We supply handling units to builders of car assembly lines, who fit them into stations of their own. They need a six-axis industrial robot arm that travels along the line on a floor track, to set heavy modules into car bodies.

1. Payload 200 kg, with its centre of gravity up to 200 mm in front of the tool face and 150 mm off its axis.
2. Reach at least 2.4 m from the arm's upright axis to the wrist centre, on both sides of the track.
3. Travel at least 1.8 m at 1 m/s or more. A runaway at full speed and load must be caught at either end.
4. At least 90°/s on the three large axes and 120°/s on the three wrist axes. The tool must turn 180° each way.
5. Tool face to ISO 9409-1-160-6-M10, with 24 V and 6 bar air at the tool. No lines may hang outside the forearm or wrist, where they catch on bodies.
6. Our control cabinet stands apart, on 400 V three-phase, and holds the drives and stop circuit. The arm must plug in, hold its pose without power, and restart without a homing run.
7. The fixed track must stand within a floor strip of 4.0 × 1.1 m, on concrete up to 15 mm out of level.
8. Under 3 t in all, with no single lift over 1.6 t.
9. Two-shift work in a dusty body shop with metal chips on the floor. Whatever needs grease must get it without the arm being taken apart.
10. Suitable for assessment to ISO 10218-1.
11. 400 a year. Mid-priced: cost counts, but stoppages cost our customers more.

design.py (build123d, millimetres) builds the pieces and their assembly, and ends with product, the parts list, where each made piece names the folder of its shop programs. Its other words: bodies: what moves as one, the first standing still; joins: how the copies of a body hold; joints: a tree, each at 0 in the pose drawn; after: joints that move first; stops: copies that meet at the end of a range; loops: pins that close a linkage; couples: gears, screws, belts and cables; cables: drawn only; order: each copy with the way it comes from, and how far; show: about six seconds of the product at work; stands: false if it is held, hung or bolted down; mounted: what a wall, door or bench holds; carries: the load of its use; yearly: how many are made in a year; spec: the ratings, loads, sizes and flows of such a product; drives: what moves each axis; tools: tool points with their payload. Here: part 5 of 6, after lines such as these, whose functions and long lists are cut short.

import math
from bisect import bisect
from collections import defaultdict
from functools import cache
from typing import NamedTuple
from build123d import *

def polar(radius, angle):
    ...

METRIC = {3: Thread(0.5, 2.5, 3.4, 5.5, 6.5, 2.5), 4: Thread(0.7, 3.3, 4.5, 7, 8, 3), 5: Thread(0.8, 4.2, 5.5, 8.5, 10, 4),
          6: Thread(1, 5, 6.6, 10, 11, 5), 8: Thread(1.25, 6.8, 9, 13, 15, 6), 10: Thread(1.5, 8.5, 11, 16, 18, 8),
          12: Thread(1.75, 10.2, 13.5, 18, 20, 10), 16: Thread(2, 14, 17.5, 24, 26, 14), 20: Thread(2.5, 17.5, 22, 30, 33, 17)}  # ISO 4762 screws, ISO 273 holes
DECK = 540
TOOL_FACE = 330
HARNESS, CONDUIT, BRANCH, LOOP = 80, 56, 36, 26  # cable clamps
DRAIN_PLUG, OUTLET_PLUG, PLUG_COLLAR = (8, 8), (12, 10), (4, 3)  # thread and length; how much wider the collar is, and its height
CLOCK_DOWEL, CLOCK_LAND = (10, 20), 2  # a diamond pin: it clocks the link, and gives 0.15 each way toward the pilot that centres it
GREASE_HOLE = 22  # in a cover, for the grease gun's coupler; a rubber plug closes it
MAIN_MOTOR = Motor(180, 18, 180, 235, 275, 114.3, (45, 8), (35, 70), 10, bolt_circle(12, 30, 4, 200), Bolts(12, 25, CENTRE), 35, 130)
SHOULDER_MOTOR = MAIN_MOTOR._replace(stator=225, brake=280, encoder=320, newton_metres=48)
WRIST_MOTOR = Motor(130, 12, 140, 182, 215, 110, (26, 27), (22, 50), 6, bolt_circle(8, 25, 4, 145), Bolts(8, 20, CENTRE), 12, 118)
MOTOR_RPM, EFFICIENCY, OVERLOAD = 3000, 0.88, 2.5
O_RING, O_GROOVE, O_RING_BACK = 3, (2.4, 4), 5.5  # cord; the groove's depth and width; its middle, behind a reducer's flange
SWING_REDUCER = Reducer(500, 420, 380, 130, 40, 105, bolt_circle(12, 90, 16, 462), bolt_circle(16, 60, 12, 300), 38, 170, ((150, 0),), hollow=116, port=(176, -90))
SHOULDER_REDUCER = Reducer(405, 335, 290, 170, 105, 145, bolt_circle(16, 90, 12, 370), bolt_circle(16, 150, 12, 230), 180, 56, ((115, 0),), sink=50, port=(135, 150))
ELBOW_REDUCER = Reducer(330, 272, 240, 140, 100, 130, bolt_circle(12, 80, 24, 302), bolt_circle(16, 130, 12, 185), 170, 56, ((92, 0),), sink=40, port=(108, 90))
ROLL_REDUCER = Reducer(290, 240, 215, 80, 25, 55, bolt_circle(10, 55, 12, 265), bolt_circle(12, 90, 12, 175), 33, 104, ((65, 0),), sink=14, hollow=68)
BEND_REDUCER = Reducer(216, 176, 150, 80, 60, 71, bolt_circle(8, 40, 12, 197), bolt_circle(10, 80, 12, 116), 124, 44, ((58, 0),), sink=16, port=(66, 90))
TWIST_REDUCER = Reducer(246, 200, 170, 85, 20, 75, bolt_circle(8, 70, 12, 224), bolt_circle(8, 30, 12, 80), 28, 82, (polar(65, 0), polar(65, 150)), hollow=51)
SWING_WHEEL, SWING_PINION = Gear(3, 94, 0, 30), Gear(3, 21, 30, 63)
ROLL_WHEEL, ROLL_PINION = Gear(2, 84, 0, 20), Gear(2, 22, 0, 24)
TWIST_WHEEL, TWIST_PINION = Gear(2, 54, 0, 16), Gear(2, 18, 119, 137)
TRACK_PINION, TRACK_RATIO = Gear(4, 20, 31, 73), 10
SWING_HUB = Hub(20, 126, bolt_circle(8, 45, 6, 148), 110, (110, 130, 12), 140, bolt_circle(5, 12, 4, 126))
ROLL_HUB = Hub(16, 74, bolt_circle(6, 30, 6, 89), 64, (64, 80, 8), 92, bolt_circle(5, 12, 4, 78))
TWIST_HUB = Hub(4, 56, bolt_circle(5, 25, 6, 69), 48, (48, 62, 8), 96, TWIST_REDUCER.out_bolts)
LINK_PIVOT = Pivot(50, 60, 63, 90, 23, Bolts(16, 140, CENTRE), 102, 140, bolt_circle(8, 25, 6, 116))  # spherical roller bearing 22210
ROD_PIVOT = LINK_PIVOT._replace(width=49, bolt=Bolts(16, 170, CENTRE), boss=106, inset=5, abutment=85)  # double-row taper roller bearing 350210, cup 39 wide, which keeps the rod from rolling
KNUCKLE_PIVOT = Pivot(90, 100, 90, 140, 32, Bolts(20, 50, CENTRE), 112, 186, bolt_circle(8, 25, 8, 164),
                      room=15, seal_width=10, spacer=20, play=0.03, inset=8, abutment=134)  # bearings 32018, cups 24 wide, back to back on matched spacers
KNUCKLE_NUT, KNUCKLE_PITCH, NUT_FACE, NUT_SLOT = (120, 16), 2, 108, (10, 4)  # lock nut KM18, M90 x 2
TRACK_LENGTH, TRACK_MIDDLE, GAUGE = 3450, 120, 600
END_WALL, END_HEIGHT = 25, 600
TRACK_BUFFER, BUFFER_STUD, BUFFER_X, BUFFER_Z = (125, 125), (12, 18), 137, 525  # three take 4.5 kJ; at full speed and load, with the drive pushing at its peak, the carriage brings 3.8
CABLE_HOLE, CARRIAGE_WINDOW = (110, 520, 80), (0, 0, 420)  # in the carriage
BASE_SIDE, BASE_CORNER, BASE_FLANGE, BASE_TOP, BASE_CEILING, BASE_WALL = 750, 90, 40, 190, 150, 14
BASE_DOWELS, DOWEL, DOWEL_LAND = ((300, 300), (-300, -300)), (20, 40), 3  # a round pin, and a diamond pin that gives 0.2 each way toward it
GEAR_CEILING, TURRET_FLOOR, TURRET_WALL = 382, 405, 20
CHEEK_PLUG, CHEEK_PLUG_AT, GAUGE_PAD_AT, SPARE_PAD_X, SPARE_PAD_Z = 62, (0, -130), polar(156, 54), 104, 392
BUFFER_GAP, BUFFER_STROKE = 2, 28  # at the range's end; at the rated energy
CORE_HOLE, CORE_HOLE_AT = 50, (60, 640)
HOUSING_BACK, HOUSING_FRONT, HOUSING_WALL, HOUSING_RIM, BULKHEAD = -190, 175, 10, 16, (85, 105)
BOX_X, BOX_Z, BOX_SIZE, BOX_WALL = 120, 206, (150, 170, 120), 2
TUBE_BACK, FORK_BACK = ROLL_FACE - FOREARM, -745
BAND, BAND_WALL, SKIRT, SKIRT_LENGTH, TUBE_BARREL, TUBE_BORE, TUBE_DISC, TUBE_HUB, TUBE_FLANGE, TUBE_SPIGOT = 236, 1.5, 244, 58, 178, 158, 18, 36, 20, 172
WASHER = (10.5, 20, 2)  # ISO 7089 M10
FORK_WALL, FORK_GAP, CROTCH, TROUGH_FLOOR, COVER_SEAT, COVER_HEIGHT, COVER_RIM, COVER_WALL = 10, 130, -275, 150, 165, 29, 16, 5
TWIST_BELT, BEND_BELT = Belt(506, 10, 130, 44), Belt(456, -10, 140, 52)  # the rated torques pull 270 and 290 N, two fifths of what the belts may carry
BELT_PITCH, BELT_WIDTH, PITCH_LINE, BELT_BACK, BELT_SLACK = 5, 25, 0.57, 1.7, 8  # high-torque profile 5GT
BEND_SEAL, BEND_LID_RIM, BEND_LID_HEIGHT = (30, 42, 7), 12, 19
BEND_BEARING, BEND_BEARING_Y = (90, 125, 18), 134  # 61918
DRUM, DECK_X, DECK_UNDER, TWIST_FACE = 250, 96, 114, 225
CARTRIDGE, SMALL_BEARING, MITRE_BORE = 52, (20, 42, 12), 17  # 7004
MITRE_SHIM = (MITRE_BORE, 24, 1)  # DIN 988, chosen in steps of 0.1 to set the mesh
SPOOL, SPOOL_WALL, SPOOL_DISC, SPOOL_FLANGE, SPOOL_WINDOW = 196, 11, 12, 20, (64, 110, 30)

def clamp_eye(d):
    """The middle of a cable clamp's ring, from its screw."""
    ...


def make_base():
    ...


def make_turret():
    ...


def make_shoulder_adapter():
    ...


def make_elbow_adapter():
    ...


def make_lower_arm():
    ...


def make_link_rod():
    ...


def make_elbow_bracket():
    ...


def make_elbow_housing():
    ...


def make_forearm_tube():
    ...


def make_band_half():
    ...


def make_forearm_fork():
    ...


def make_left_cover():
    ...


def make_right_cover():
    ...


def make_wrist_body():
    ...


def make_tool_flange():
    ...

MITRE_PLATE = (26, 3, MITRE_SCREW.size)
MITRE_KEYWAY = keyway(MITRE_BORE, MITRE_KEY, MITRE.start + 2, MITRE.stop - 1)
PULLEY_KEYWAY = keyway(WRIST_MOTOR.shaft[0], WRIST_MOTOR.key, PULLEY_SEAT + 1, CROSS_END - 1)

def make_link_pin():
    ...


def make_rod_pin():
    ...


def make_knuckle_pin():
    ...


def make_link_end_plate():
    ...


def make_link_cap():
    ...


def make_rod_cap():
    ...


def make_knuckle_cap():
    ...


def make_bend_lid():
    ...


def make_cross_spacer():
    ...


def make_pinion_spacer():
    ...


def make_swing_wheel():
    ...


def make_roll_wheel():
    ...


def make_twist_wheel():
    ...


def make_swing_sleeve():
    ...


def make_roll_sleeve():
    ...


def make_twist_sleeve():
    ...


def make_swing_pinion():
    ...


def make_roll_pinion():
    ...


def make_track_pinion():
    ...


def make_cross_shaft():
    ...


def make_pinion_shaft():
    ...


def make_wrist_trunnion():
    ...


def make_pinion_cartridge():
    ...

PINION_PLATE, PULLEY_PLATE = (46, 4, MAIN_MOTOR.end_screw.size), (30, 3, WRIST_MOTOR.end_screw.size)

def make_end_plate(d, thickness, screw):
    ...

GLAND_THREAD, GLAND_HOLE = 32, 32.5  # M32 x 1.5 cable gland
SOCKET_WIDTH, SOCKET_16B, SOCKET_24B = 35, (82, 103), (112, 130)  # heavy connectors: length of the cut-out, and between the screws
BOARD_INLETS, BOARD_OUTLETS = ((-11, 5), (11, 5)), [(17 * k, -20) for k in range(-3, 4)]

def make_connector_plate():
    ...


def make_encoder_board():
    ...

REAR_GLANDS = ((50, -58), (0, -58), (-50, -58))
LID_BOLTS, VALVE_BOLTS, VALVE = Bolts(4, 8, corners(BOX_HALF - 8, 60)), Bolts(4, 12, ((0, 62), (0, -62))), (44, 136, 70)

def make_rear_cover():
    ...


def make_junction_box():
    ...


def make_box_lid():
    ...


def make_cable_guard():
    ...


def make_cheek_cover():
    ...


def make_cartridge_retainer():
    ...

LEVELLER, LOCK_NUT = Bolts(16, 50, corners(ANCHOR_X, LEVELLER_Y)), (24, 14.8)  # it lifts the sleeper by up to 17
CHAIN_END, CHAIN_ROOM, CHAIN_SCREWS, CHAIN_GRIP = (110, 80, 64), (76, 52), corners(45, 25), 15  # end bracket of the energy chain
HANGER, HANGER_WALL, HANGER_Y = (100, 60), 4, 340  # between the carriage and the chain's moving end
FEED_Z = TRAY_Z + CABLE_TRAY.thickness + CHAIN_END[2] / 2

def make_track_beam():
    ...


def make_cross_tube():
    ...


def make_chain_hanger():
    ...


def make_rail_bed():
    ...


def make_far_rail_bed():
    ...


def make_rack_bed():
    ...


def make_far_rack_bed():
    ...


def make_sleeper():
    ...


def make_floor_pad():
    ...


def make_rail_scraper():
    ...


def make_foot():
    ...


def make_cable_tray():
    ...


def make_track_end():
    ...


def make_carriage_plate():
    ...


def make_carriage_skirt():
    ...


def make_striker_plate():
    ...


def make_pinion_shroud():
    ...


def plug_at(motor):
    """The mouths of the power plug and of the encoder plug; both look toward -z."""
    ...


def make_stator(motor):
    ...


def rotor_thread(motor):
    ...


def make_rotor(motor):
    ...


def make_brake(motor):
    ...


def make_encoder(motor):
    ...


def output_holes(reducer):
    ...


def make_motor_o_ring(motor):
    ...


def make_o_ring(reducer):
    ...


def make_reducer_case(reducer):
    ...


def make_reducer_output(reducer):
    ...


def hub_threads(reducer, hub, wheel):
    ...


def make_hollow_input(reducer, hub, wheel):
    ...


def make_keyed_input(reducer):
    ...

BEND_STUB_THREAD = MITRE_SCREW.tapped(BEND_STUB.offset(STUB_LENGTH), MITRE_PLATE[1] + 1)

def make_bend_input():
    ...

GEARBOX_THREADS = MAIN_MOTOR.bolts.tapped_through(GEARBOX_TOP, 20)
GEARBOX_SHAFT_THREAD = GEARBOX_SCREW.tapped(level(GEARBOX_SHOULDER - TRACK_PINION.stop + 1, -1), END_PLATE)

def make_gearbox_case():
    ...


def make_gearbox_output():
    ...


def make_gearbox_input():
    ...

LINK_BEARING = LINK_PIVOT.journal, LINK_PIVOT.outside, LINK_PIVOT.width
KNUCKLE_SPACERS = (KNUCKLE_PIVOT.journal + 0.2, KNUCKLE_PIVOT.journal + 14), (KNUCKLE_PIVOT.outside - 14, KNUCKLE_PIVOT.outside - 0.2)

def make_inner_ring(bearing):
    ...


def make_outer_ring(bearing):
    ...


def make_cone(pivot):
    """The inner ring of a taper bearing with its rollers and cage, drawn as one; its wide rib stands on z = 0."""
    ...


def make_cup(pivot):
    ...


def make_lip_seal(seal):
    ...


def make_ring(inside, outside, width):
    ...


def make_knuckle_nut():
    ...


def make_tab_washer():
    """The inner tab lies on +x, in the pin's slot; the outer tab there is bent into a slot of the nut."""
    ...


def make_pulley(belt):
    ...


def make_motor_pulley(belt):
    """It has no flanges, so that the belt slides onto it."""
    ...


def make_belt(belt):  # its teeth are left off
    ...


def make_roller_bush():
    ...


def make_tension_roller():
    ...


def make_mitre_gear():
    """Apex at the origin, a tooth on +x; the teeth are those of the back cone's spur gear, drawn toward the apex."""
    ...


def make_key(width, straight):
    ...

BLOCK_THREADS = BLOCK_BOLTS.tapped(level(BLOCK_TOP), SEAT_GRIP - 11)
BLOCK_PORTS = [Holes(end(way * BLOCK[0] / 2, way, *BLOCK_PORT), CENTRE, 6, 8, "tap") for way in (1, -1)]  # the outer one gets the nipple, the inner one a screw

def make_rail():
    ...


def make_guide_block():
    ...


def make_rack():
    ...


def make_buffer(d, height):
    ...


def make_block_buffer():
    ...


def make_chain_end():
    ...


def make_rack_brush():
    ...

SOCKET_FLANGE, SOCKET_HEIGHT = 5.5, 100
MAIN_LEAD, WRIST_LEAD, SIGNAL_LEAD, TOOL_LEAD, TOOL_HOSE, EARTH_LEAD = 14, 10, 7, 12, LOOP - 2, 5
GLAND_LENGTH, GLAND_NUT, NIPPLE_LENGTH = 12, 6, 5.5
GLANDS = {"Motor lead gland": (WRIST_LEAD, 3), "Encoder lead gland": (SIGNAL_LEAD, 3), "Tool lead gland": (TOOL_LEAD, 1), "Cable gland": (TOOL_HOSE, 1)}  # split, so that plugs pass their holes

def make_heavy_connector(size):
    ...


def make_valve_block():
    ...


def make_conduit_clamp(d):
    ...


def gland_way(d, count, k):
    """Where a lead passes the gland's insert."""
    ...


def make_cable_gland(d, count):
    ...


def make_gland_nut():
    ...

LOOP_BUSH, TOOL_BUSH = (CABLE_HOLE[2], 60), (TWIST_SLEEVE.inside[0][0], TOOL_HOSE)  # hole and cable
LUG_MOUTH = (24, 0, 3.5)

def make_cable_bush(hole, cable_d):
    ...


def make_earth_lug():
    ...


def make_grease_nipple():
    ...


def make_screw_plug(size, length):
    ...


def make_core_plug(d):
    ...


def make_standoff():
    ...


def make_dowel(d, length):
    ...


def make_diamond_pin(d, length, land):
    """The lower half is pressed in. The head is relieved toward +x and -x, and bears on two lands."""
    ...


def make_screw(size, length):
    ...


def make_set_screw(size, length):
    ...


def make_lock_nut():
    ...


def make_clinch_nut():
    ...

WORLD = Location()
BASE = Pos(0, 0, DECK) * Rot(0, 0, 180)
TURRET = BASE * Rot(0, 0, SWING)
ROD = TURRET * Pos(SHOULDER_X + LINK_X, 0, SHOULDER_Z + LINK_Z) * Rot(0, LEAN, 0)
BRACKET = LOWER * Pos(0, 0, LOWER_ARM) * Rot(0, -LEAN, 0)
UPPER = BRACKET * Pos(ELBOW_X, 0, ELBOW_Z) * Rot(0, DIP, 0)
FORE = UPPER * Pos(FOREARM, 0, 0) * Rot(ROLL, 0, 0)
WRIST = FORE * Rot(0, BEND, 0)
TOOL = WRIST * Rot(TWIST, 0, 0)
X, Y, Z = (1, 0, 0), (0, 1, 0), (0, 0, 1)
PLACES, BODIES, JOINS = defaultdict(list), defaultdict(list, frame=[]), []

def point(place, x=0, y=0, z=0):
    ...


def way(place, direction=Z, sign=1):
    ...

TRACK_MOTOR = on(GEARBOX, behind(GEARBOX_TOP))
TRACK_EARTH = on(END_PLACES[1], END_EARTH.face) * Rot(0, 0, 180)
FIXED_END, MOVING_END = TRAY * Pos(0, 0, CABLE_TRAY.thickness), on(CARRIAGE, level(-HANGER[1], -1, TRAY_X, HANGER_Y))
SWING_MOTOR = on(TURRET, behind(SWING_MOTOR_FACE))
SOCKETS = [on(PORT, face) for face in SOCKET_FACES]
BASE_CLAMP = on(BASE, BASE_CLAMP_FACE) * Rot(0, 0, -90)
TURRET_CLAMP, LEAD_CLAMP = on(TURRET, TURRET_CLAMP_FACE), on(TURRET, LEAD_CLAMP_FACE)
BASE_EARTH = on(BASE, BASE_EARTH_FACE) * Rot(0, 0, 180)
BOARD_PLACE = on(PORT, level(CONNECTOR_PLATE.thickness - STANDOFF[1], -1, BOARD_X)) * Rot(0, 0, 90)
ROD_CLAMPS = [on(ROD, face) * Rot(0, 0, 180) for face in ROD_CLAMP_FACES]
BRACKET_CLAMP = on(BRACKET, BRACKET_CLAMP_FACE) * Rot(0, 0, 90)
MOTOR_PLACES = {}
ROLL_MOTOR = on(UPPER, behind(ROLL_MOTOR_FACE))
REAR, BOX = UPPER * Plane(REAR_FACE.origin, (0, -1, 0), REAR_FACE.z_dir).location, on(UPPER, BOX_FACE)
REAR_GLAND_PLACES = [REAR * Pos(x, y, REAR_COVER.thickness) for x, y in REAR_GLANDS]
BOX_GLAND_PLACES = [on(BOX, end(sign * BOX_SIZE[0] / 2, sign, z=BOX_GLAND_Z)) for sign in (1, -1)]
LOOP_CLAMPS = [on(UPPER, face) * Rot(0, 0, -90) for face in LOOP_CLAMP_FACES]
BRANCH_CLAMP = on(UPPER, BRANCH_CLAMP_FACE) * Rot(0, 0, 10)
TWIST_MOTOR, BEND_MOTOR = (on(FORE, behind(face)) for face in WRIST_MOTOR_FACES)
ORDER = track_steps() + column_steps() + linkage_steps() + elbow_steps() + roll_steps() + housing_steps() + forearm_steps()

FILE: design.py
# ---------------------------------------------------------------- cables
# Supply rails, all from the cabinet, which is left out; they come along the track in the energy chain:
#   motor power  7 drives on 3 x 400 V, 10 kVA in all; 4 x 6 mm2 for 26 A, and 65 A for 3 s, to each main motor, 4 x 2.5 mm2 for 20 A peak to each wrist motor
#   brakes       24 V, 1 A each; seven outputs of the cabinet, and one pair of 0.75 mm2 in each power cable; the brakes close without current
#   encoders     5 V, 1 A through the encoder board, whose 3.6 V cell keeps the turn counts of all seven; each signal cable also carries the winding's thermistor
#   tool         24 V, 2 A and 6 bar air to the valve block in the junction box and on to the flange; the hoses lie in the tool lines, whose last plug is left off
#   earth        one core in each power cable, and 6 mm2 to the lugs in the base and on the track's end
# The drives limit each motor's current and trip on its thermistor; the mains breaker is in the cabinet.
# Track motor: drive 7, straight from the chain; its encoder goes to the board through the signal connector.
# Motors 1 to 3: power connector, five modules of 2 x 70 A and one of 6 x 16 A for the brakes. Motors 4 to 6: wrist connector, three modules of 3 x 40 A and one of 6 x 16 A.
# Without drive power, the cabinet's hold-to-run release buttons open one brake at a time.
# The stop buttons and gates of the cell open two channels in the cabinet, which take the torque off all drives and drop the brakes; so do its safety-rated axis limits.

CHAIN, CHAIN_BEND_Y, SUPPLY_BEND, PLUG_BEND = 50, -500, 110, 62
TOOL_BEND = 130  # of the tool lines' loop beside the housing, which ends behind the start of the forearm
SUPPLY_LANES = {30: (-13.5, 0), 22: (15.5, 0), 16: (4, -17.5), MAIN_LEAD: (4, 18)}  # side by side in bushes and chain: the sleeved leads of the three connectors, and the track motor's
UPPER_LANE, LOWER_LANE = 15, -26  # in the base: the middles of the leads that go up the arm, and of those that stay on the turret
HOSE_SAG = 62  # in the forearm tube: the slack that the tool hose gives up as the wrist straightens


def via(body, link, *stations):
    """Points (x, y, z, heading) of a cable's way on one link."""
    return [(body, Vector(point(link, x, y, z)), Vector(way(link, heading)).normalized()) for x, y, z, heading in stations]


def quarter(body, link, start, heading, toward, radius):
    """A quarter circle that leaves start along heading and ends along toward."""
    start, heading, toward = Vector(start), Vector(heading), Vector(toward)
    return via(body, link, *((*(start + (heading * s + toward * (1 - c)) * radius), heading * c + toward * s) for c, s in (polar(1, angle) for angle in (0, 45, 90))))


def abreast(trunk, u, v, across=Y):
    """A way that runs beside the trunk's middle, without twist; at its start, u lies along across."""
    across, before, moved = Vector(across), trunk[0][2], []
    for body, at, heading in trunk:
        across, before = across - (before + heading) * across.dot(heading) / (1 + before.dot(heading)), heading
        moved.append((body, at + across * u + heading.cross(across) * v, heading))
    return moved


def cable(d, *ways):
    return {"d": d, "finish": "black rubber", "through": [[body, [round(v, 2) for v in at], [round(v, 3) for v in heading]] for part in ways for body, at, heading in part]}


def into_plug(body, place, motor, signal):
    x, y, z = plug_at(motor)[signal]
    return via(body, place, (x, y, z, Z))


def through_clamp(body, place, d, sign=1):
    return via(body, place, (*clamp_eye(d), (0, sign, 0)))


def through_gland(body, place, u=0, v=0, inward=True):
    heading = (0, 0, -1 if inward else 1)
    return via(body, place, *((u, v, z, heading) for z in ((30, -GLAND_LENGTH - 2) if inward else (-GLAND_LENGTH - 2, 30))))


def u_turn(body, start, stop):
    """A half circle from a point of a way to one beside it that heads the other way."""
    (_, a, heading), (_, b, _) = start[-1], stop[0]
    return start + [(body, (a + b) / 2 + heading * (b - a).length / 2, (b - a).normalized())] + stop


def to_board(u, plug):
    """From a place on the signal connector to a plug of the encoder board."""
    return u_turn("carriage", via("carriage", SOCKETS[2], (u, 0, -18, (0, 0, -1))), via("carriage", BOARD_PLACE, (*plug, 12, (0, 0, -1))))


def supply_cables():
    """From the track's end through the energy chain and the carriage plate, to the connectors and the track motor."""
    back, right, down = (-1, 0, 0), (0, -1, 0), (0, 0, -1)
    (x, y, _), feed_y, high = CABLE_HOLE, TRACK_MIDDLE + TRACK_LENGTH / 2 + 2 * END_WALL, point(MOVING_END, z=CHAIN_END[2] / 2)[2]
    feed, moving_end, r = via("frame", WORLD, (x, feed_y, FEED_Z, right), (x, TRACK_MIDDLE, FEED_Z, right)), via("carriage", WORLD, (x, HANGER_Y, high, Y)), (high - FEED_Z) / 2
    up = moving_end + quarter("carriage", WORLD, (x, y - SUPPLY_BEND, high), Y, Z, SUPPLY_BEND)
    out = up + quarter("carriage", WORLD, (x, y, DECK + 10), Z, X, SUPPLY_BEND)
    runs = [cable(CHAIN, feed[1:], quarter("frame", WORLD, (x, CHAIN_BEND_Y, FEED_Z), right, Z, r),  # an energy chain of 76 x 52 inside, R125 and 1.8 m; its links and leads are drawn as one run
                  quarter("carriage", WORLD, (x, CHAIN_BEND_Y - r, FEED_Z + r), Z, Y, r)[1:], moving_end),
            *(cable(d, abreast(feed, *lane, X)) for d, lane in SUPPLY_LANES.items())]
    for (d, lane), socket in zip(SUPPLY_LANES.items(), SOCKETS):
        (hood_x, hood_y, hood_z), radius, start = point(socket, z=SOCKET_HEIGHT), 4 * d, abreast(out, *lane, X)
        _, lane_y, lane_z = start[-1][1]
        runs.append(cable(d, start, quarter("carriage", WORLD, (hood_x + radius - SUPPLY_BEND, lane_y, lane_z), X, right, SUPPLY_BEND),
                          quarter("carriage", WORLD, (hood_x + radius, hood_y + radius, hood_z), right, back, radius)))
    return runs + [
        cable(MAIN_LEAD, abreast(up, *SUPPLY_LANES[MAIN_LEAD], X), via("carriage", WORLD, (x, y + 40, 680, Z), (80, y + 30, 900, (-0.5, -0.1, 1)), (0, y + 8, 950, back)),
              into_plug("carriage", TRACK_MOTOR, MAIN_MOTOR, 0)),
        cable(SIGNAL_LEAD, via("carriage", SOCKETS[2], (13, 0, SOCKET_HEIGHT, Z)), via("carriage", WORLD, (530, 130, 690, (0, 1, 0.4)), (400, 440, 770, (-1, 0.6, 0.3)), (0, y, 1030, back)),
              into_plug("carriage", TRACK_MOTOR, MAIN_MOTOR, 1)),
        cable(EARTH_LEAD, via("frame", WORLD, (x + 30, feed_y - 10, FEED_Z, (1, -0.8, 0))), via("frame", TRACK_EARTH, (*LUG_MOUTH, back)))]


def cables():
    back, right, down = (-1, 0, 0), (0, -1, 0), (0, 0, -1)
    rise = through_clamp("carriage", BASE_CLAMP, HARNESS) + via("carriage", BASE, (-100, 0, 75, X), (0, 0, BASE_CEILING, Z))
    conduit = [*through_clamp("turret", TURRET_CLAMP, CONDUIT), *via("turret", TURRET, (-65, -265, 490, (-0.4, -1, 0.4)), (-170, -360, 610, (-0.8, -0.3, 1))),
               *via("link rod", ROD, (-105, -345, 60, (-0.7, 0.2, 1))), *(p for place in ROD_CLAMPS for p in through_clamp("link rod", place, CONDUIT, -1)),
               *via("link rod", ROD, (-70, -405, 980, (0.2, -0.4, 1))), *via("bracket", BRACKET, (-390, -420, 170, (0.8, 0.1, 0.7))), *through_clamp("bracket", BRACKET_CLAMP, CONDUIT, -1)]
    # The branch swings out over the elbow motor and comes back along the axis, so that it stays far from the knuckle and has slack for the elbow's whole range.
    over = [*via("bracket", BRACKET, (115, -595, 355, (1, 0, 1)), (205, -480, 470, (0.1, 1, 0.25))), *through_clamp("housing", BRANCH_CLAMP, BRANCH)]
    # Both bundles leave the sleeve low and to the rear, under the sweep of the lower arm's stop lug.
    upper = abreast(rise, UPPER_LANE, 0) + via("turret", TURRET, (-10, -16, TURRET_FLOOR - 12, Z), (-19, -42, 445, (-0.3, -1, 1))) + conduit
    lower = abreast(rise, LOWER_LANE, 0) + via("turret", TURRET, (-14, 28, TURRET_FLOOR - 15, Z), (-32, 72, 457, (-0.4, 1, 0.7))) + through_clamp("turret", LEAD_CLAMP, BRANCH, -1)
    branch = abreast(upper, 0, 9) + over
    behind_housing = branch + via("housing", UPPER, (-65, -5, 228, back), (-185, -12, 226, (-1, -0.1, -0.2)))
    runs = [*supply_cables(), cable(CONDUIT, conduit), cable(BRANCH, branch[-len(over) - 1:]),
            cable(EARTH_LEAD, via("carriage", SOCKETS[0], (48, 0, -18, down)), via("carriage", BASE, (-280, 110, 152, (1, -0.5, 0.1))), via("carriage", BASE_EARTH, (*LUG_MOUTH, back))),
            cable(SIGNAL_LEAD, to_board(36, BOARD_OUTLETS[-1])), *(cable(8, to_board(u, inlet)) for u, inlet in zip((11, -11), BOARD_INLETS))]
    for axis, body, place, motor in ((1, "turret", SWING_MOTOR, MAIN_MOTOR), (2, "turret", MOTOR_PLACES["shoulder"], SHOULDER_MOTOR), (3, "bracket", MOTOR_PLACES["elbow"], MAIN_MOTOR),
                                     (4, "housing", ROLL_MOTOR, WRIST_MOTOR), (5, "forearm", BEND_MOTOR, WRIST_MOTOR), (6, "forearm", TWIST_MOTOR, WRIST_MOTOR)):
        for signal in (0, 1):
            px, _, pz = plug_at(motor)[signal]
            plug_loop = quarter(body, place, (px + 2 * PLUG_BEND, 24 * signal, pz), down, back, PLUG_BEND)
            ways = [via("carriage", BOARD_PLACE, (*BOARD_OUTLETS[axis - 1], 12, Z)) if signal else via("carriage", SOCKETS[axis > 3], (26 * (1 - axis % 3), 0, -18, down))]
            if axis < 3:
                ways.append(abreast(lower, *polar(8 + 2 * signal, 180 * axis - 90 * signal + 90)))
            if axis == 1:
                ways.append(via(body, TURRET, (-130, 115, 650 + 50 * signal, (-1, 0, 0.8))))
                ways.append(via(body, place, (px - 15, 50, pz - 75, (0.5, -1, 0.2))))
            elif axis == 2:
                ways.append(via(body, TURRET, (-45, 200, 715 + 20 * signal, (0, 1, 0.2))))
                ways.append(plug_loop)
            elif axis == 3:
                ways.append(abreast(upper, *polar(17, 55 * signal - 105)))
                ways.append(via(body, BRACKET, (-30, -440, 190 - 22 * signal, (0.5, -1, 0))))
                ways.append(plug_loop)
            else:
                down_behind = via("housing", UPPER, (-290, -REAR_GLANDS[signal][0], 70, down))
                ways += [abreast(behind_housing + down_behind, *polar(12, 60 * axis + 180 * signal - 30)),
                         through_gland("housing", REAR_GLAND_PLACES[signal], *gland_way((WRIST_LEAD, SIGNAL_LEAD)[signal], 3, axis))]
                if axis == 4:
                    ways.append(via(body, place, (px, -55, pz - 32 + 8 * signal, (0.1, 1, 0.4))))
                else:
                    sign, offset = (1 if axis == 5 else -1), (13, 17)[signal]
                    lane_y, lane_z = (sign * offset * 0.6, offset) if signal else (sign * offset, 2)
                    ways += [via("housing", UPPER, (BULKHEAD[0], lane_y, lane_z, X)), via(body, FORE, (TUBE_BACK + TUBE_DISC + 6, lane_y, lane_z, X), (FORK_BACK + 30, 2 * lane_y, lane_z, X)),
                             via(body, place, (px + 45 - 8 * signal, 0, pz - 45 + 13 * signal, back))]
            runs.append(cable((SIGNAL_LEAD if signal else MAIN_LEAD if axis < 4 else WRIST_LEAD), *ways, into_plug(body, place, motor, signal)))
    valve_top = BOX_WALL + VALVE[2] / 2 + 18
    runs.append(cable(TOOL_LEAD, via("carriage", SOCKETS[2], (-28, 0, -18, down)), branch,
                      via("housing", UPPER, (-8, 30, 228, Y), (65, 105, 225, X), (240, 100, 228, (1, -0.3, 0.1))), through_gland("housing", BOX_GLAND_PLACES[0]), via("housing", BOX, (VALVE[0] / 2, 0, valve_top, back))))
    runs.append(cable(TOOL_HOSE, via("housing", BOX, (-VALVE[0] / 2, 0, valve_top, back)), through_gland("housing", BOX_GLAND_PLACES[1], inward=False),
                      via("housing", UPPER, (-70, 75, 245, (-1, 0.8, -0.3)), (-205, 135, 200, (-0.3, 1, -0.6)), (-165, 178, 165, (1, 0.2, -0.3))), through_clamp("housing", LOOP_CLAMPS[1], LOOP),
                      quarter("housing", UPPER, (70, 180, 171), X, down, TOOL_BEND), quarter("housing", UPPER, (70 + TOOL_BEND, 180, 171 - TOOL_BEND), down, back, TOOL_BEND)[1:],
                      via("housing", UPPER, (-27, 178, -39, (-0.58, 0, 0.81))),
                      through_clamp("housing", LOOP_CLAMPS[0], LOOP, -1), via("housing", UPPER, (-240, 185, 5, back), (-310, 115, -5, right)), through_gland("housing", REAR_GLAND_PLACES[2]),
                      via("housing", UPPER, (BULKHEAD[0], 0, -13, X)), via("forearm", FORE, (TUBE_BACK + TUBE_DISC + 6, 0, -13, X), (FORK_BACK - 15, 0, -HOSE_SAG, X), (-600, 0, 0, X), (-480, 0, 4, X), (CROTCH, 0, 0, X)),
                      via("wrist", WRIST, (DECK_X - 10, 0, 0, X)), via("flange", TOOL, (TWIST_FACE + SPOOL_DISC, 0, 0, X), (TOOL_FACE - SPOOL_FLANGE - 10, 25, 0, (1, 0.8, 0)))))
    return runs


if __name__ == "__main__":
    assembly = Compound(children=[
        *[place * make_sleeper() for place in PLACES["Sleeper"]],  # Sleeper
        *[place * make_track_beam() for place in PLACES["Track beam"]],  # Track beam
        *[place * make_cross_tube() for place in PLACES["Cross tube"]],  # Cross tube
        PLACES["Rack bed"][0] * make_rack_bed(),  # Rack bed-1
        PLACES["Rail bed"][0] * make_rail_bed(),  # Rail bed-1
        PLACES["Far rack bed"][0] * make_far_rack_bed(),  # Far rack bed-1
        PLACES["Far rail bed"][0] * make_far_rail_bed(),  # Far rail bed-1
        *[place * make_track_end() for place in PLACES["Track end"]],  # Track end
        *[place * make_foot() for place in PLACES["Foot"]],  # Foot
        *[place * make_floor_pad() for place in PLACES["Floor pad"]],  # Floor pad
        *[place * make_lock_nut() for place in PLACES["Lock nut"]],  # Lock nut
        *[place * make_set_screw(LEVELLER.size, LEVELLER.length) for place in PLACES["Levelling screw"]],  # Levelling screw
        PLACES["Cable tray"][0] * make_cable_tray(),  # Cable tray-1
        *[place * make_chain_end() for place in PLACES["Chain end"]],  # Chain end
        PLACES["Chain hanger"][0] * make_chain_hanger(),  # Chain hanger-1
        *[place * make_buffer(*TRACK_BUFFER) for place in PLACES["Track buffer"]],  # Track buffer
        *[place * make_cable_bush(*LOOP_BUSH) for place in PLACES["Loop bush"]],  # Loop bush
        *[place * make_earth_lug() for place in PLACES["Earth lug"]],  # Earth lug
        *[place * make_rail() for place in PLACES["Rail"]],  # Rail
        *[place * make_guide_block() for place in PLACES["Guide block"]],  # Guide block
        *[place * make_set_screw(6, 6) for place in PLACES["Port screw"]],  # Port screw
        PLACES["Rack"][0] * make_rack(),  # Rack-1
        PLACES["Carriage plate"][0] * make_carriage_plate(),  # Carriage plate-1
        PLACES["Pinion shroud"][0] * make_pinion_shroud(),  # Pinion shroud-1
        *[place * make_carriage_skirt() for place in PLACES["Carriage skirt"]],  # Carriage skirt
        *[place * make_striker_plate() for place in PLACES["Striker plate"]],  # Striker plate
        *[place * make_rail_scraper() for place in PLACES["Rail scraper"]],  # Rail scraper
        PLACES["Rack brush"][0] * make_rack_brush(),  # Rack brush-1
        PLACES["Track gearbox case"][0] * make_gearbox_case(),  # Track gearbox case-1
        PLACES["Track gearbox output"][0] * make_gearbox_output(),  # Track gearbox output-1
        PLACES["Track gearbox input"][0] * make_gearbox_input(),  # Track gearbox input-1
        PLACES["Track pinion"][0] * make_track_pinion(),  # Track pinion-1
        *[place * make_link_end_plate() for place in PLACES["Link end plate"]],  # Link end plate
        PLACES["Dowel"][0] * make_dowel(*DOWEL),  # Dowel-1
        PLACES["Diamond pin"][0] * make_diamond_pin(*DOWEL, DOWEL_LAND),  # Diamond pin-1
        *[place * make_diamond_pin(*CLOCK_DOWEL, CLOCK_LAND) for place in PLACES["Clocking dowel"]],  # Clocking dowel
        *[place * make_stator(MAIN_MOTOR) for place in PLACES["Main motor stator"]],  # Main motor stator
        *[place * make_brake(MAIN_MOTOR) for place in PLACES["Main motor brake"]],  # Main motor brake
        *[place * make_encoder(MAIN_MOTOR) for place in PLACES["Main motor encoder"]],  # Main motor encoder
        *[place * make_rotor(MAIN_MOTOR) for place in PLACES["Main motor rotor"]],  # Main motor rotor
        PLACES["Turret"][0] * make_turret(),  # Turret-1
        PLACES["Swing seal"][0] * make_lip_seal(SWING_HUB.seal),  # Swing seal-1
        PLACES["Swing reducer case"][0] * make_reducer_case(SWING_REDUCER),  # Swing reducer case-1
        PLACES["Swing reducer output"][0] * make_reducer_output(SWING_REDUCER),  # Swing reducer output-1
        PLACES["Swing reducer input"][0] * make_hollow_input(SWING_REDUCER, SWING_HUB, SWING_WHEEL),  # Swing reducer input-1
        PLACES["Swing O-ring"][0] * make_o_ring(SWING_REDUCER),  # Swing O-ring-1
        PLACES["Swing wheel"][0] * make_swing_wheel(),  # Swing wheel-1
        PLACES["Base"][0] * make_base(),  # Base-1
        PLACES["Swing sleeve"][0] * make_swing_sleeve(),  # Swing sleeve-1
        PLACES["Harness clamp"][0] * make_conduit_clamp(HARNESS),  # Harness clamp-1
        PLACES["Connector plate"][0] * make_connector_plate(),  # Connector plate-1
        *[place * make_standoff() for place in PLACES["Standoff"]],  # Standoff
        PLACES["Encoder board"][0] * make_encoder_board(),  # Encoder board-1
        PLACES["Power connector"][0] * make_heavy_connector(SOCKET_24B),  # Power connector-1
        PLACES["Wrist connector"][0] * make_heavy_connector(SOCKET_16B),  # Wrist connector-1
        PLACES["Signal connector"][0] * make_heavy_connector(SOCKET_16B),  # Signal connector-1
        *[place * make_grease_nipple() for place in PLACES["Grease nipple"]],  # Grease nipple
        *[place * make_screw_plug(*DRAIN_PLUG) for place in PLACES["Drain plug"]],  # Drain plug
        *[place * make_screw_plug(*OUTLET_PLUG) for place in PLACES["Outlet plug"]],  # Outlet plug
        *[place * make_conduit_clamp(CONDUIT) for place in PLACES["Conduit clamp"]],  # Conduit clamp
        *[place * make_motor_o_ring(MAIN_MOTOR) for place in PLACES["Main motor O-ring"]],  # Main motor O-ring
        *[place * make_block_buffer() for place in PLACES["Buffer"]],  # Buffer
        PLACES["Swing pinion"][0] * make_swing_pinion(),  # Swing pinion-1
        PLACES["Pinion end plate"][0] * make_end_plate(*PINION_PLATE),  # Pinion end plate-1
        PLACES["Core plug"][0] * make_core_plug(CORE_HOLE),  # Core plug-1
        PLACES["Cheek plug"][0] * make_core_plug(CHEEK_PLUG),  # Cheek plug-1
        *[place * make_core_plug(GREASE_HOLE + 8) for place in PLACES["Grease hole plug"]],  # Grease hole plug
        PLACES["Lower arm"][0] * make_lower_arm(),  # Lower arm-1
        PLACES["Shoulder reducer case"][0] * make_reducer_case(SHOULDER_REDUCER),  # Shoulder reducer case-1
        PLACES["Shoulder reducer output"][0] * make_reducer_output(SHOULDER_REDUCER),  # Shoulder reducer output-1
        PLACES["Shoulder reducer input"][0] * make_keyed_input(SHOULDER_REDUCER),  # Shoulder reducer input-1
        PLACES["Shoulder O-ring"][0] * make_o_ring(SHOULDER_REDUCER),  # Shoulder O-ring-1
        PLACES["Shoulder adapter"][0] * make_shoulder_adapter(),  # Shoulder adapter-1
        PLACES["Shoulder motor stator"][0] * make_stator(SHOULDER_MOTOR),  # Shoulder motor stator-1
        PLACES["Shoulder motor brake"][0] * make_brake(SHOULDER_MOTOR),  # Shoulder motor brake-1
        PLACES["Shoulder motor encoder"][0] * make_encoder(SHOULDER_MOTOR),  # Shoulder motor encoder-1
        PLACES["Shoulder motor rotor"][0] * make_rotor(SHOULDER_MOTOR),  # Shoulder motor rotor-1
        *[place * make_lip_seal(LINK_PIVOT.seal) for place in PLACES["Link seal"]],  # Link seal
        *[place * make_link_pin() for place in PLACES["Link pin"]],  # Link pin
        *[place * make_inner_ring(LINK_BEARING) for place in PLACES["Link bearing inner ring"]],  # Link bearing inner ring
        *[place * make_outer_ring(LINK_BEARING) for place in PLACES["Link bearing outer ring"]],  # Link bearing outer ring
        *[place * make_link_cap() for place in PLACES["Link cap"]],  # Link cap
        PLACES["Link rod"][0] * make_link_rod(),  # Link rod-1
        PLACES["Rod pin"][0] * make_rod_pin(),  # Rod pin-1
        PLACES["Rod bearing inner ring"][0] * make_cone(ROD_PIVOT),  # Rod bearing inner ring-1
        PLACES["Rod bearing outer ring"][0] * make_cup(ROD_PIVOT),  # Rod bearing outer ring-1
        PLACES["Rod cap"][0] * make_rod_cap(),  # Rod cap-1
        PLACES["Elbow bracket"][0] * make_elbow_bracket(),  # Elbow bracket-1
        PLACES["Knuckle seal"][0] * make_lip_seal(KNUCKLE_PIVOT.seal),  # Knuckle seal-1
        PLACES["Knuckle pin"][0] * make_knuckle_pin(),  # Knuckle pin-1
        *[place * make_cone(KNUCKLE_PIVOT) for place in PLACES["Knuckle bearing inner ring"]],  # Knuckle bearing inner ring
        *[place * make_cup(KNUCKLE_PIVOT) for place in PLACES["Knuckle bearing outer ring"]],  # Knuckle bearing outer ring
        PLACES["Knuckle inner spacer"][0] * make_ring(*KNUCKLE_SPACERS[0], KNUCKLE_PIVOT.spacer),  # Knuckle inner spacer-1
        PLACES["Knuckle outer spacer"][0] * make_ring(*KNUCKLE_SPACERS[1], KNUCKLE_PIVOT.spacer),  # Knuckle outer spacer-1
        PLACES["Tab washer"][0] * make_tab_washer(),  # Tab washer-1
        PLACES["Knuckle nut"][0] * make_knuckle_nut(),  # Knuckle nut-1
        PLACES["Knuckle cap"][0] * make_knuckle_cap(),  # Knuckle cap-1
        PLACES["Elbow housing"][0] * make_elbow_housing(),  # Elbow housing-1
        PLACES["Roll seal"][0] * make_lip_seal(ROLL_HUB.seal),  # Roll seal-1
        PLACES["Roll reducer case"][0] * make_reducer_case(ROLL_REDUCER),  # Roll reducer case-1
        PLACES["Roll reducer output"][0] * make_reducer_output(ROLL_REDUCER),  # Roll reducer output-1
        PLACES["Roll reducer input"][0] * make_hollow_input(ROLL_REDUCER, ROLL_HUB, ROLL_WHEEL),  # Roll reducer input-1
        PLACES["Roll O-ring"][0] * make_o_ring(ROLL_REDUCER),  # Roll O-ring-1
        PLACES["Roll wheel"][0] * make_roll_wheel(),  # Roll wheel-1
        PLACES["Wrist motor O-ring"][0] * make_motor_o_ring(WRIST_MOTOR),  # Wrist motor O-ring-1
        *[place * make_stator(WRIST_MOTOR) for place in PLACES["Wrist motor stator"]],  # Wrist motor stator
        *[place * make_brake(WRIST_MOTOR) for place in PLACES["Wrist motor brake"]],  # Wrist motor brake
        *[place * make_encoder(WRIST_MOTOR) for place in PLACES["Wrist motor encoder"]],  # Wrist motor encoder
        *[place * make_rotor(WRIST_MOTOR) for place in PLACES["Wrist motor rotor"]],  # Wrist motor rotor
        PLACES["Roll pinion"][0] * make_roll_pinion(),  # Roll pinion-1
        *[place * make_end_plate(*PULLEY_PLATE) for place in PLACES["Pulley end plate"]],  # Pulley end plate
        PLACES["Elbow reducer case"][0] * make_reducer_case(ELBOW_REDUCER),  # Elbow reducer case-1
        PLACES["Elbow reducer output"][0] * make_reducer_output(ELBOW_REDUCER),  # Elbow reducer output-1
        PLACES["Elbow reducer input"][0] * make_keyed_input(ELBOW_REDUCER),  # Elbow reducer input-1
        PLACES["Elbow O-ring"][0] * make_o_ring(ELBOW_REDUCER),  # Elbow O-ring-1
        PLACES["Elbow adapter"][0] * make_elbow_adapter(),  # Elbow adapter-1
        PLACES["Rear cover"][0] * make_rear_cover(),  # Rear cover-1
        *[place * make_cable_gland(*GLANDS["Cable gland"]) for place in PLACES["Cable gland"]],  # Cable gland
        PLACES["Motor lead gland"][0] * make_cable_gland(*GLANDS["Motor lead gland"]),  # Motor lead gland-1

        PLACES["Encoder lead gland"][0] * make_cable_gland(*GLANDS["Encoder lead gland"]),  # Encoder lead gland-1
        PLACES["Tool lead gland"][0] * make_cable_gland(*GLANDS["Tool lead gland"]),  # Tool lead gland-1
        *[place * make_gland_nut() for place in PLACES["Gland nut"]],  # Gland nut
        *[place * make_clinch_nut() for place in PLACES["Clinch nut"]],  # Clinch nut
        PLACES["Junction box"][0] * make_junction_box(),  # Junction box-1
        PLACES["Valve block"][0] * make_valve_block(),  # Valve block-1
        PLACES["Box lid"][0] * make_box_lid(),  # Box lid-1
        *[place * make_conduit_clamp(LOOP) for place in PLACES["Loop clamp"]],  # Loop clamp
        *[place * make_conduit_clamp(BRANCH) for place in PLACES["Branch clamp"]],  # Branch clamp
        PLACES["Forearm tube"][0] * make_forearm_tube(),  # Forearm tube-1
        PLACES["Roll sleeve"][0] * make_roll_sleeve(),  # Roll sleeve-1
        PLACES["Forearm fork"][0] * make_forearm_fork(),  # Forearm fork-1
        *[place * make_ring(*WASHER) for place in PLACES["Washer"]],  # Washer
        PLACES["Wrist body"][0] * make_wrist_body(),  # Wrist body-1
        PLACES["Cable guard"][0] * make_cable_guard(),  # Cable guard-1
        PLACES["Cheek cover"][0] * make_cheek_cover(),  # Cheek cover-1
        PLACES["Twist seal"][0] * make_lip_seal(TWIST_HUB.seal),  # Twist seal-1
        PLACES["Pinion cartridge"][0] * make_pinion_cartridge(),  # Pinion cartridge-1
        *[place * make_inner_ring(SMALL_BEARING) for place in PLACES["Small bearing inner ring"]],  # Small bearing inner ring
        *[place * make_outer_ring(SMALL_BEARING) for place in PLACES["Small bearing outer ring"]],  # Small bearing outer ring
        PLACES["Pinion shaft"][0] * make_pinion_shaft(),  # Pinion shaft-1
        PLACES["Pinion spacer"][0] * make_pinion_spacer(),  # Pinion spacer-1
        *[place * make_key(MITRE_KEYWAY.d, MITRE_KEYWAY.straight[0]) for place in PLACES["Mitre key"]],  # Mitre key
        *[place * make_mitre_gear() for place in PLACES["Mitre gear"]],  # Mitre gear
        *[place * make_end_plate(*MITRE_PLATE) for place in PLACES["Mitre end plate"]],  # Mitre end plate
        *[place * make_ring(*MITRE_SHIM) for place in PLACES["Mitre shim"]],  # Mitre shim
        PLACES["Cartridge retainer"][0] * make_cartridge_retainer(),  # Cartridge retainer-1
        PLACES["Twist reducer case"][0] * make_reducer_case(TWIST_REDUCER),  # Twist reducer case-1
        PLACES["Twist reducer output"][0] * make_reducer_output(TWIST_REDUCER),  # Twist reducer output-1
        PLACES["Twist reducer input"][0] * make_hollow_input(TWIST_REDUCER, TWIST_HUB, TWIST_WHEEL),  # Twist reducer input-1
        PLACES["Twist O-ring"][0] * make_o_ring(TWIST_REDUCER),  # Twist O-ring-1
        PLACES["Twist wheel"][0] * make_twist_wheel(),  # Twist wheel-1
        PLACES["Tool flange"][0] * make_tool_flange(),  # Tool flange-1
        PLACES["Twist sleeve"][0] * make_twist_sleeve(),  # Twist sleeve-1
        PLACES["Tool cable bush"][0] * make_cable_bush(*TOOL_BUSH),  # Tool cable bush-1
        PLACES["Bend reducer case"][0] * make_reducer_case(BEND_REDUCER),  # Bend reducer case-1
        PLACES["Bend reducer output"][0] * make_reducer_output(BEND_REDUCER),  # Bend reducer output-1
        PLACES["Bend reducer input"][0] * make_bend_input(),  # Bend reducer input-1
        PLACES["Bend O-ring"][0] * make_o_ring(BEND_REDUCER),  # Bend O-ring-1
        PLACES["Bend lid"][0] * make_bend_lid(),  # Bend lid-1
        PLACES["Bend seal"][0] * make_lip_seal(BEND_SEAL),  # Bend seal-1
        PLACES["Bend bearing inner ring"][0] * make_inner_ring(BEND_BEARING),  # Bend bearing inner ring-1
        PLACES["Bend bearing outer ring"][0] * make_outer_ring(BEND_BEARING),  # Bend bearing outer ring-1
        PLACES["Wrist trunnion"][0] * make_wrist_trunnion(),  # Wrist trunnion-1
        PLACES["Cross shaft"][0] * make_cross_shaft(),  # Cross shaft-1
        PLACES["Cross spacer"][0] * make_cross_spacer(),  # Cross spacer-1
        PLACES["Pulley key"][0] * make_key(PULLEY_KEYWAY.d, PULLEY_KEYWAY.straight[0]),  # Pulley key-1
        PLACES["Pulley"][0] * make_pulley(TWIST_BELT),  # Pulley-1
        PLACES["Motor pulley"][0] * make_motor_pulley(TWIST_BELT),  # Motor pulley-1
        PLACES["Bend pulley"][0] * make_pulley(BEND_BELT),  # Bend pulley-1
        PLACES["Bend motor pulley"][0] * make_motor_pulley(BEND_BELT),  # Bend motor pulley-1
        PLACES["Twist belt"][0] * make_belt(TWIST_BELT),  # Twist belt-1
        *[place * make_roller_bush() for place in PLACES["Roller bush"]],  # Roller bush
        *[place * make_tension_roller() for place in PLACES["Tension roller"]],  # Tension roller
        PLACES["Left cover"][0] * make_left_cover(),  # Left cover-1
        PLACES["Bend belt"][0] * make_belt(BEND_BELT),  # Bend belt-1
        PLACES["Right cover"][0] * make_right_cover(),  # Right cover-1
        *[place * make_band_half() for place in PLACES["Band half"]],  # Band half
        *[place * make_screw(3, 6) for place in PLACES["Screw M3x6"]],  # Screw M3x6
        *[place * make_screw(4, 8) for place in PLACES["Screw M4x8"]],  # Screw M4x8
        *[place * make_screw(4, 10) for place in PLACES["Screw M4x10"]],  # Screw M4x10
        *[place * make_screw(4, 12) for place in PLACES["Screw M4x12"]],  # Screw M4x12
        *[place * make_screw(5, 12) for place in PLACES["Screw M5x12"]],  # Screw M5x12
        *[place * make_screw(5, 25) for place in PLACES["Screw M5x25"]],  # Screw M5x25
        *[place * make_screw(5, 35) for place in PLACES["Screw M5x35"]],  # Screw M5x35
        *[place * make_screw(6, 8) for place in PLACES["Screw M6x8"]],  # Screw M6x8
        *[place * make_screw(6, 12) for place in PLACES["Screw M6x12"]],  # Screw M6x12
        *[place * make_screw(6, 16) for place in PLACES["Screw M6x16"]],  # Screw M6x16
        *[place * make_screw(6, 25) for place in PLACES["Screw M6x25"]],  # Screw M6x25
        *[place * make_screw(6, 30) for place in PLACES["Screw M6x30"]],  # Screw M6x30
        *[place * make_screw(6, 90) for place in PLACES["Screw M6x90"]],  # Screw M6x90
        *[place * make_screw(8, 16) for place in PLACES["Screw M8x16"]],  # Screw M8x16
        *[place * make_screw(8, 20) for place in PLACES["Screw M8x20"]],  # Screw M8x20
        *[place * make_screw(8, 25) for place in PLACES["Screw M8x25"]],  # Screw M8x25
        *[place * make_screw(8, 30) for place in PLACES["Screw M8x30"]],  # Screw M8x30
        *[place * make_screw(8, 40) for place in PLACES["Screw M8x40"]],  # Screw M8x40
        *[place * make_screw(8, 45) for place in PLACES["Screw M8x45"]],  # Screw M8x45
        *[place * make_screw(8, 70) for place in PLACES["Screw M8x70"]],  # Screw M8x70
        *[place * make_screw(10, 25) for place in PLACES["Screw M10x25"]],  # Screw M10x25
        *[place * make_screw(10, 40) for place in PLACES["Screw M10x40"]],  # Screw M10x40
        *[place * make_screw(10, 45) for place in PLACES["Screw M10x45"]],  # Screw M10x45
        *[place * make_screw(10, 55) for place in PLACES["Screw M10x55"]],  # Screw M10x55
        *[place * make_screw(10, 80) for place in PLACES["Screw M10x80"]],  # Screw M10x80
        PLACES["Screw M12x25"][0] * make_screw(12, 25),  # Screw M12x25-1
        *[place * make_screw(12, 30) for place in PLACES["Screw M12x30"]],  # Screw M12x30
        *[place * make_screw(12, 35) for place in PLACES["Screw M12x35"]],  # Screw M12x35
        *[place * make_screw(12, 40) for place in PLACES["Screw M12x40"]],  # Screw M12x40
        *[place * make_screw(12, 80) for place in PLACES["Screw M12x80"]],  # Screw M12x80
        *[place * make_screw(12, 90) for place in PLACES["Screw M12x90"]],  # Screw M12x90
        PLACES["Screw M16x35"][0] * make_screw(16, 35),  # Screw M16x35-1
        *[place * make_screw(16, 60) for place in PLACES["Screw M16x60"]],  # Screw M16x60
        *[place * make_screw(16, 90) for place in PLACES["Screw M16x90"]],  # Screw M16x90
        *[place * make_screw(16, 130) for place in PLACES["Screw M16x130"]],  # Screw M16x130
        *[place * make_screw(16, 140) for place in PLACES["Screw M16x140"]],  # Screw M16x140
        *[place * make_screw(16, 150) for place in PLACES["Screw M16x150"]],  # Screw M16x150
        PLACES["Screw M16x170"][0] * make_screw(16, 170),  # Screw M16x170-1
        PLACES["Screw M20x50"][0] * make_screw(20, 50),  # Screw M20x50-1
        *[place * make_screw(20, 70) for place in PLACES["Screw M20x70"]],  # Screw M20x70
    ])


# ---------------------------------------------------------------- the product

WHITE, BLACK = "#f1f1ec paint", "#1d1e20 paint"
IRON, ALUMINIUM, PLATE, SHEET = "ductile iron", "aluminium A356", "mild steel S235", "steel DC01"  # the iron is EN-GJS-500-7; the A356 is aged to T6 before it is cut
GEAR_STEEL, SHAFT_STEEL = "case-hardening steel 16MnCr5", "alloy steel 42CrMo4"


def made(material, finish, *names):
    return {name: {"folder": name.lower().replace(" ", "_"), "material": material, "finish": finish} for name in names}


def threads_of(*patterns):
    return [{"male": False, "d": holes.size, "pitch": METRIC[holes.size].pitch, "from": point(holes.face.location, x, y), "to": point(holes.face.location, x, y, -holes.depth)}
            for holes in patterns if holes.kind.startswith("tap") for x, y in holes.points]


def stud(d, pitch, length, male=True):
    return [{"male": male, "d": d, "pitch": pitch, "from": [0, 0, 0], "to": [0, 0, -length]}]


def bought(title, grams, finish="steel", material="steel", threads=()):
    return {"bought": title, "grams": grams, "finish": finish, "material": material, **({"threads": threads} if threads else {})}


def bought_motor(name, motor, rating, grams):
    title = f"AC servo motor {rating} 400 V, {motor.newton_metres} N m, with 24 V brake, 5 V absolute encoder and PTC thermal protector"
    return {f"{name} stator": bought(title, 0.63 * grams, BLACK), f"{name} rotor": bought(title, 0.2 * grams, threads=threads_of(rotor_thread(motor))),
            f"{name} brake": bought(title, 0.14 * grams, BLACK), f"{name} encoder": bought(title, 0.03 * grams, "#33353a plastic", "PBT-GF30")}


def bought_reducer(name, reducer, rated, tilt, grams, input_threads=(), finish=WHITE):
    title = f"{'hollow ' * bool(reducer.hollow)}cycloidal reducer {reducer.ratio}:1, {rated} N m, with seal and main bearings for a tilting moment of {tilt} N m"
    title += ", grease port in the output" * bool(reducer.port)
    share = 0.05 if reducer.hollow else 0.032 if input_threads else 0.018
    return {f"{name} reducer case": bought(title, 0.42 * grams, finish), f"{name} reducer output": bought(title, (0.58 - share) * grams, threads=threads_of(output_holes(reducer))),
            f"{name} reducer input": bought(title, share * grams, threads=threads_of(*input_threads))}


def bought_bearing(name, title, grams, inner_share=0.4):
    return {f"{name} bearing inner ring": bought(title, inner_share * grams), f"{name} bearing outer ring": bought(title, (1 - inner_share) * grams)}


def bought_seal(name, seal):
    return {f"{name} seal": bought("lip seal {}x{}x{}".format(*seal), seal[1] / 3, "black rubber", "rubber FKM")}


def bought_o_ring(name, reducer):
    return {f"{name} O-ring": bought(f"O-ring {reducer.body - 5}x{O_RING}", round(reducer.body / 35), "black rubber", "rubber NBR")}


def bought_belt_drive(belt, name, driven, driving, pulley_grams):
    pulley = f"timing pulley 5GT, {belt.teeth} teeth, bore {WRIST_MOTOR.shaft[0]}, hard anodised"
    return {name: bought(f"high-torque timing belt {belt.length}-5GT-{BELT_WIDTH}, working tension 710 N", belt.length / 10, "black rubber", "rubber CR"),
            **{piece: bought(title, pulley_grams, "aluminium", "aluminium 7075-T6") for piece, title in ((driven, "flanged " + pulley), (driving, pulley))}}


def hinge(name, parent, child, place, limits=None, pose=0, axis=Z):
    return {"name": name, "type": "hinge", "on": parent, "moves": child, "at": point(place), "axis": way(place, axis), **({"range": [limit - pose for limit in limits]} if limits else {})}


def rotor(body, parent, place):
    return hinge(body, parent, body, place)


def unit(follower, driver, ratio, name):
    return {"follows": follower, "drive": driver, "ratio": ratio, "between": [f"{name} input-1", f"{name} output-1"], "unit": True}


def mesh(follower, driver, ratio, *between):
    return {"follows": follower, "drive": driver, "ratio": ratio, "between": list(between)}


def drive(joint, motor_name, number, motor, ratio, rating, **more):
    """What the motor gives through its gearing, up to the reducer's rating."""
    rated = min(round(motor.newton_metres * ratio * EFFICIENCY, -1), rating)
    return {"joint": joint, "by": [f"{motor_name} stator-{number}", f"{motor_name} rotor-{number}"], "rated": rated, "peak": OVERLOAD * rated, "speed": round(MOTOR_RPM * 6 / ratio), "brake": True, **more}


GEARBOX_TITLE, GUIDE_TITLE, ROLLER_TITLE = f"planetary gearbox {TRACK_RATIO}:1, 400 N m", "linear guide size 45, rail with two blocks that have grease ports in both sides", "eccentric belt tension roller 44"
SWING_STAGE, ROLL_STAGE, TWIST_STAGE = (wheel.teeth / pinion.teeth for wheel, pinion in ((SWING_WHEEL, SWING_PINION), (ROLL_WHEEL, ROLL_PINION), (TWIST_WHEEL, TWIST_PINION)))
TRACK_FEED = math.radians(TRACK_PINION.pitch_r)  # mm for a degree of the pinion
TRACK_THRUST = round(MAIN_MOTOR.newton_metres * TRACK_RATIO * EFFICIENCY / TRACK_PINION.pitch_r * 1000, -2)
PAYLOAD, TOOL_POINT = 200, point(TOOL, TOOL_FACE)
ARM_GRAMS, TRACK_GRAMS = 1250e3, 1250e3

product = {
    "name": "Six-axis industrial robot with parallel link, 200 kg, on a floor track",
    "yearly": 400,
    "pieces": {
        **made(IRON, WHITE, "Base", "Turret", "Shoulder adapter", "Elbow adapter", "Lower arm", "Link rod", "Elbow bracket", "Wrist body", "Tool flange"),
        **made(ALUMINIUM, WHITE, "Elbow housing", "Forearm fork"), **made(ALUMINIUM, BLACK, "Forearm tube", "Left cover", "Right cover"),
        **made(PLATE, WHITE, "Sleeper", "Track beam", "Cross tube", "Rack bed", "Far rack bed", "Rail bed", "Far rail bed", "Track end", "Floor pad", "Chain hanger", "Carriage plate", "Striker plate", "Connector plate"),
        **made(SHEET, "#1f3fae paint", "Rail scraper"), **made(SHEET, WHITE, "Foot", "Cable tray", "Carriage skirt", "Pinion shroud", "Rear cover", "Junction box", "Box lid"),
        **made(SHEET, BLACK, "Cable guard", "Cheek cover"), **made("aluminium 5052-H32", BLACK, "Band half"),
        **made(GEAR_STEEL, "steel", "Swing wheel", "Swing pinion", "Roll wheel", "Roll pinion", "Twist wheel", "Pinion shaft", "Track pinion"),
        **made(SHAFT_STEEL, "steel", "Link pin", "Rod pin", "Knuckle pin", "Link end plate", "Cross shaft", "Wrist trunnion"),
        **made("steel C45", "steel", "Swing sleeve", "Roll sleeve", "Twist sleeve", "Pinion cartridge", "Pinion spacer", "Cross spacer"), **made("steel C45", "blackened steel", "Bend lid"),
        **made("steel C45", BLACK, "Link cap", "Rod cap"), **made("steel C45", WHITE, "Knuckle cap"),
        **made(PLATE, "zinc steel", "Pinion end plate", "Pulley end plate", "Mitre end plate", "Cartridge retainer"),
        **made("FR4", "green", "Encoder board"),
        **bought_motor("Main motor", MAIN_MOTOR, "5.5 kW", 30000), **bought_motor("Shoulder motor", SHOULDER_MOTOR, "7.5 kW", 38000), **bought_motor("Wrist motor", WRIST_MOTOR, "2.5 kW", 12000),
        **bought_reducer("Swing", SWING_REDUCER, 4900, 29000, 125000, [hub_threads(SWING_REDUCER, SWING_HUB, SWING_WHEEL)]),
        **bought_reducer("Shoulder", SHOULDER_REDUCER, 7000, 15000, 102000), **bought_reducer("Elbow", ELBOW_REDUCER, 4900, 11000, 57000),
        **bought_reducer("Roll", ROLL_REDUCER, 1300, 6300, 28000, [hub_threads(ROLL_REDUCER, ROLL_HUB, ROLL_WHEEL)], BLACK),
        **bought_reducer("Bend", BEND_REDUCER, 1300, 3400, 14000, [BEND_STUB_THREAD]),
        **bought_reducer("Twist", TWIST_REDUCER, 700, 2400, 20000, [hub_threads(TWIST_REDUCER, TWIST_HUB, TWIST_WHEEL)]),
        "Track gearbox case": bought(GEARBOX_TITLE, 16000, "grey paint", threads=threads_of(GEARBOX_THREADS)),
        "Track gearbox output": bought(GEARBOX_TITLE, 2000, threads=threads_of(GEARBOX_SHAFT_THREAD)), "Track gearbox input": bought(GEARBOX_TITLE, 950),
        "Rail": bought(GUIDE_TITLE, 36300), "Guide block": bought(GUIDE_TITLE, 2700, threads=threads_of(BLOCK_THREADS, *BLOCK_PORTS)),
        "Rack": bought("hardened gear rack module 4, 40 x 40", 25900),
        **bought_bearing("Link", "spherical roller bearing 22210", 600), **bought_bearing("Rod", "double-row taper roller bearing 350210", 1200, 0.65), **bought_bearing("Bend", "sealed ball bearing 61918", 590),
        **bought_bearing("Knuckle", "taper roller bearing 32018", 1750, 0.7), "Knuckle nut": bought("lock nut KM18, M90x2", 560, threads=stud(KNUCKLE_PIVOT.journal, KNUCKLE_PITCH, -KNUCKLE_NUT[1], False)),
        "Knuckle inner spacer": bought("inner spacer of a matched pair 32018 DB", 330), "Knuckle outer spacer": bought("outer spacer of a matched pair 32018 DB", 450),
        "Tab washer": bought("tab washer MB18", 55),
        **bought_bearing("Small", "sealed angular contact ball bearing 7004", 68),
        **bought_seal("Link", LINK_PIVOT.seal), **bought_seal("Knuckle", KNUCKLE_PIVOT.seal), **bought_seal("Swing", SWING_HUB.seal), **bought_seal("Roll", ROLL_HUB.seal), **bought_seal("Twist", TWIST_HUB.seal),
        **bought_o_ring("Swing", SWING_REDUCER), **bought_o_ring("Shoulder", SHOULDER_REDUCER), **bought_o_ring("Elbow", ELBOW_REDUCER),
        **bought_o_ring("Roll", ROLL_REDUCER), **bought_o_ring("Twist", TWIST_REDUCER), **bought_o_ring("Bend", BEND_REDUCER), **bought_seal("Bend", BEND_SEAL),
        **bought_belt_drive(TWIST_BELT, "Twist belt", "Pulley", "Motor pulley", 260), **bought_belt_drive(BEND_BELT, "Bend belt", "Bend pulley", "Bend motor pulley", 370),
        "Mitre gear": bought("hardened spiral mitre gear module 2, 22 teeth, bore 17", 130), "Mitre shim": bought("shim ring DIN 988 17x24x1", 2),
        "Roller bush": bought(ROLLER_TITLE, 190), "Tension roller": bought(ROLLER_TITLE, 150),
        "Mitre key": bought("parallel key DIN 6885 A 5x5x22", 4), "Pulley key": bought("parallel key DIN 6885 A 6x6x18", 5),
        "Track buffer": bought("cellular polyurethane buffer 125 x 125 with M12 stud, 1500 J", 950, "#c8a020 plastic", "TPU", stud(BUFFER_STUD[0], 1.75, BUFFER_STUD[1])),
        "Buffer": bought(f"solid polyurethane block buffer 170 x 56 x 80 on a bonded steel plate, 3.3 kJ at a stroke of {BUFFER_STROKE} mm", 1450, "#c8a020 plastic", "TPU"),
        "Chain end": bought("end bracket with strain relief, for an energy chain 76 x 52", 280, "black plastic", "PA6-GF30"),
        "Rack brush": bought("grease brush 16 with M6 stud", 30, "black plastic", "PA6", stud(6, 1, 8)),
        "Power connector": bought("heavy connector size 24B with hood, power modules 1000 V 70 A, brake module 16 A", 900, "grey paint", "aluminium"),
        "Wrist connector": bought("heavy connector size 16B with hood, power modules 690 V 40 A, brake module 16 A", 650, "grey paint", "aluminium"),
        "Signal connector": bought("heavy connector size 16B with hood, signal and air modules 24 V 5 A", 600, "grey paint", "aluminium"),
        "Valve block": bought("block of four solenoid valves 24 V", 900, "#8d9096 plastic", "aluminium"),
        "Harness clamp": bought("conduit clamp 80", 260, "white plastic", "PA6"), "Conduit clamp": bought("conduit clamp 56", 150, "white plastic", "PA6"), "Loop clamp": bought("conduit clamp 26", 50, "white plastic", "PA6"),
        "Branch clamp": bought("conduit clamp 36", 80, "white plastic", "PA6"),
        **{name: bought(f"split cable gland M32x1.5, insert {count} x {d}", 35, "black plastic", "PA6", stud(GLAND_THREAD, 1.5, GLAND_LENGTH)) for name, (d, count) in GLANDS.items()},
        "Gland nut": bought("gland nut M32x1.5", 6, "black plastic", "PA6", stud(GLAND_THREAD, 1.5, -GLAND_NUT, False)),
        "Grease nipple": bought("grease nipple DIN 71412 M6x1", 4, "zinc steel", threads=stud(6, 1, NIPPLE_LENGTH)),
        "Drain plug": bought("collar screw plug M8 with hexagon socket", 5, "zinc steel", threads=stud(DRAIN_PLUG[0], 1.25, DRAIN_PLUG[1])),
        "Outlet plug": bought("collar screw plug M12 with hexagon socket", 12, "zinc steel", threads=stud(OUTLET_PLUG[0], 1.75, OUTLET_PLUG[1])),
        "Port screw": bought("set screw M6x6 with hexagon socket", 1, "zinc steel", threads=stud(6, 1, 6)),
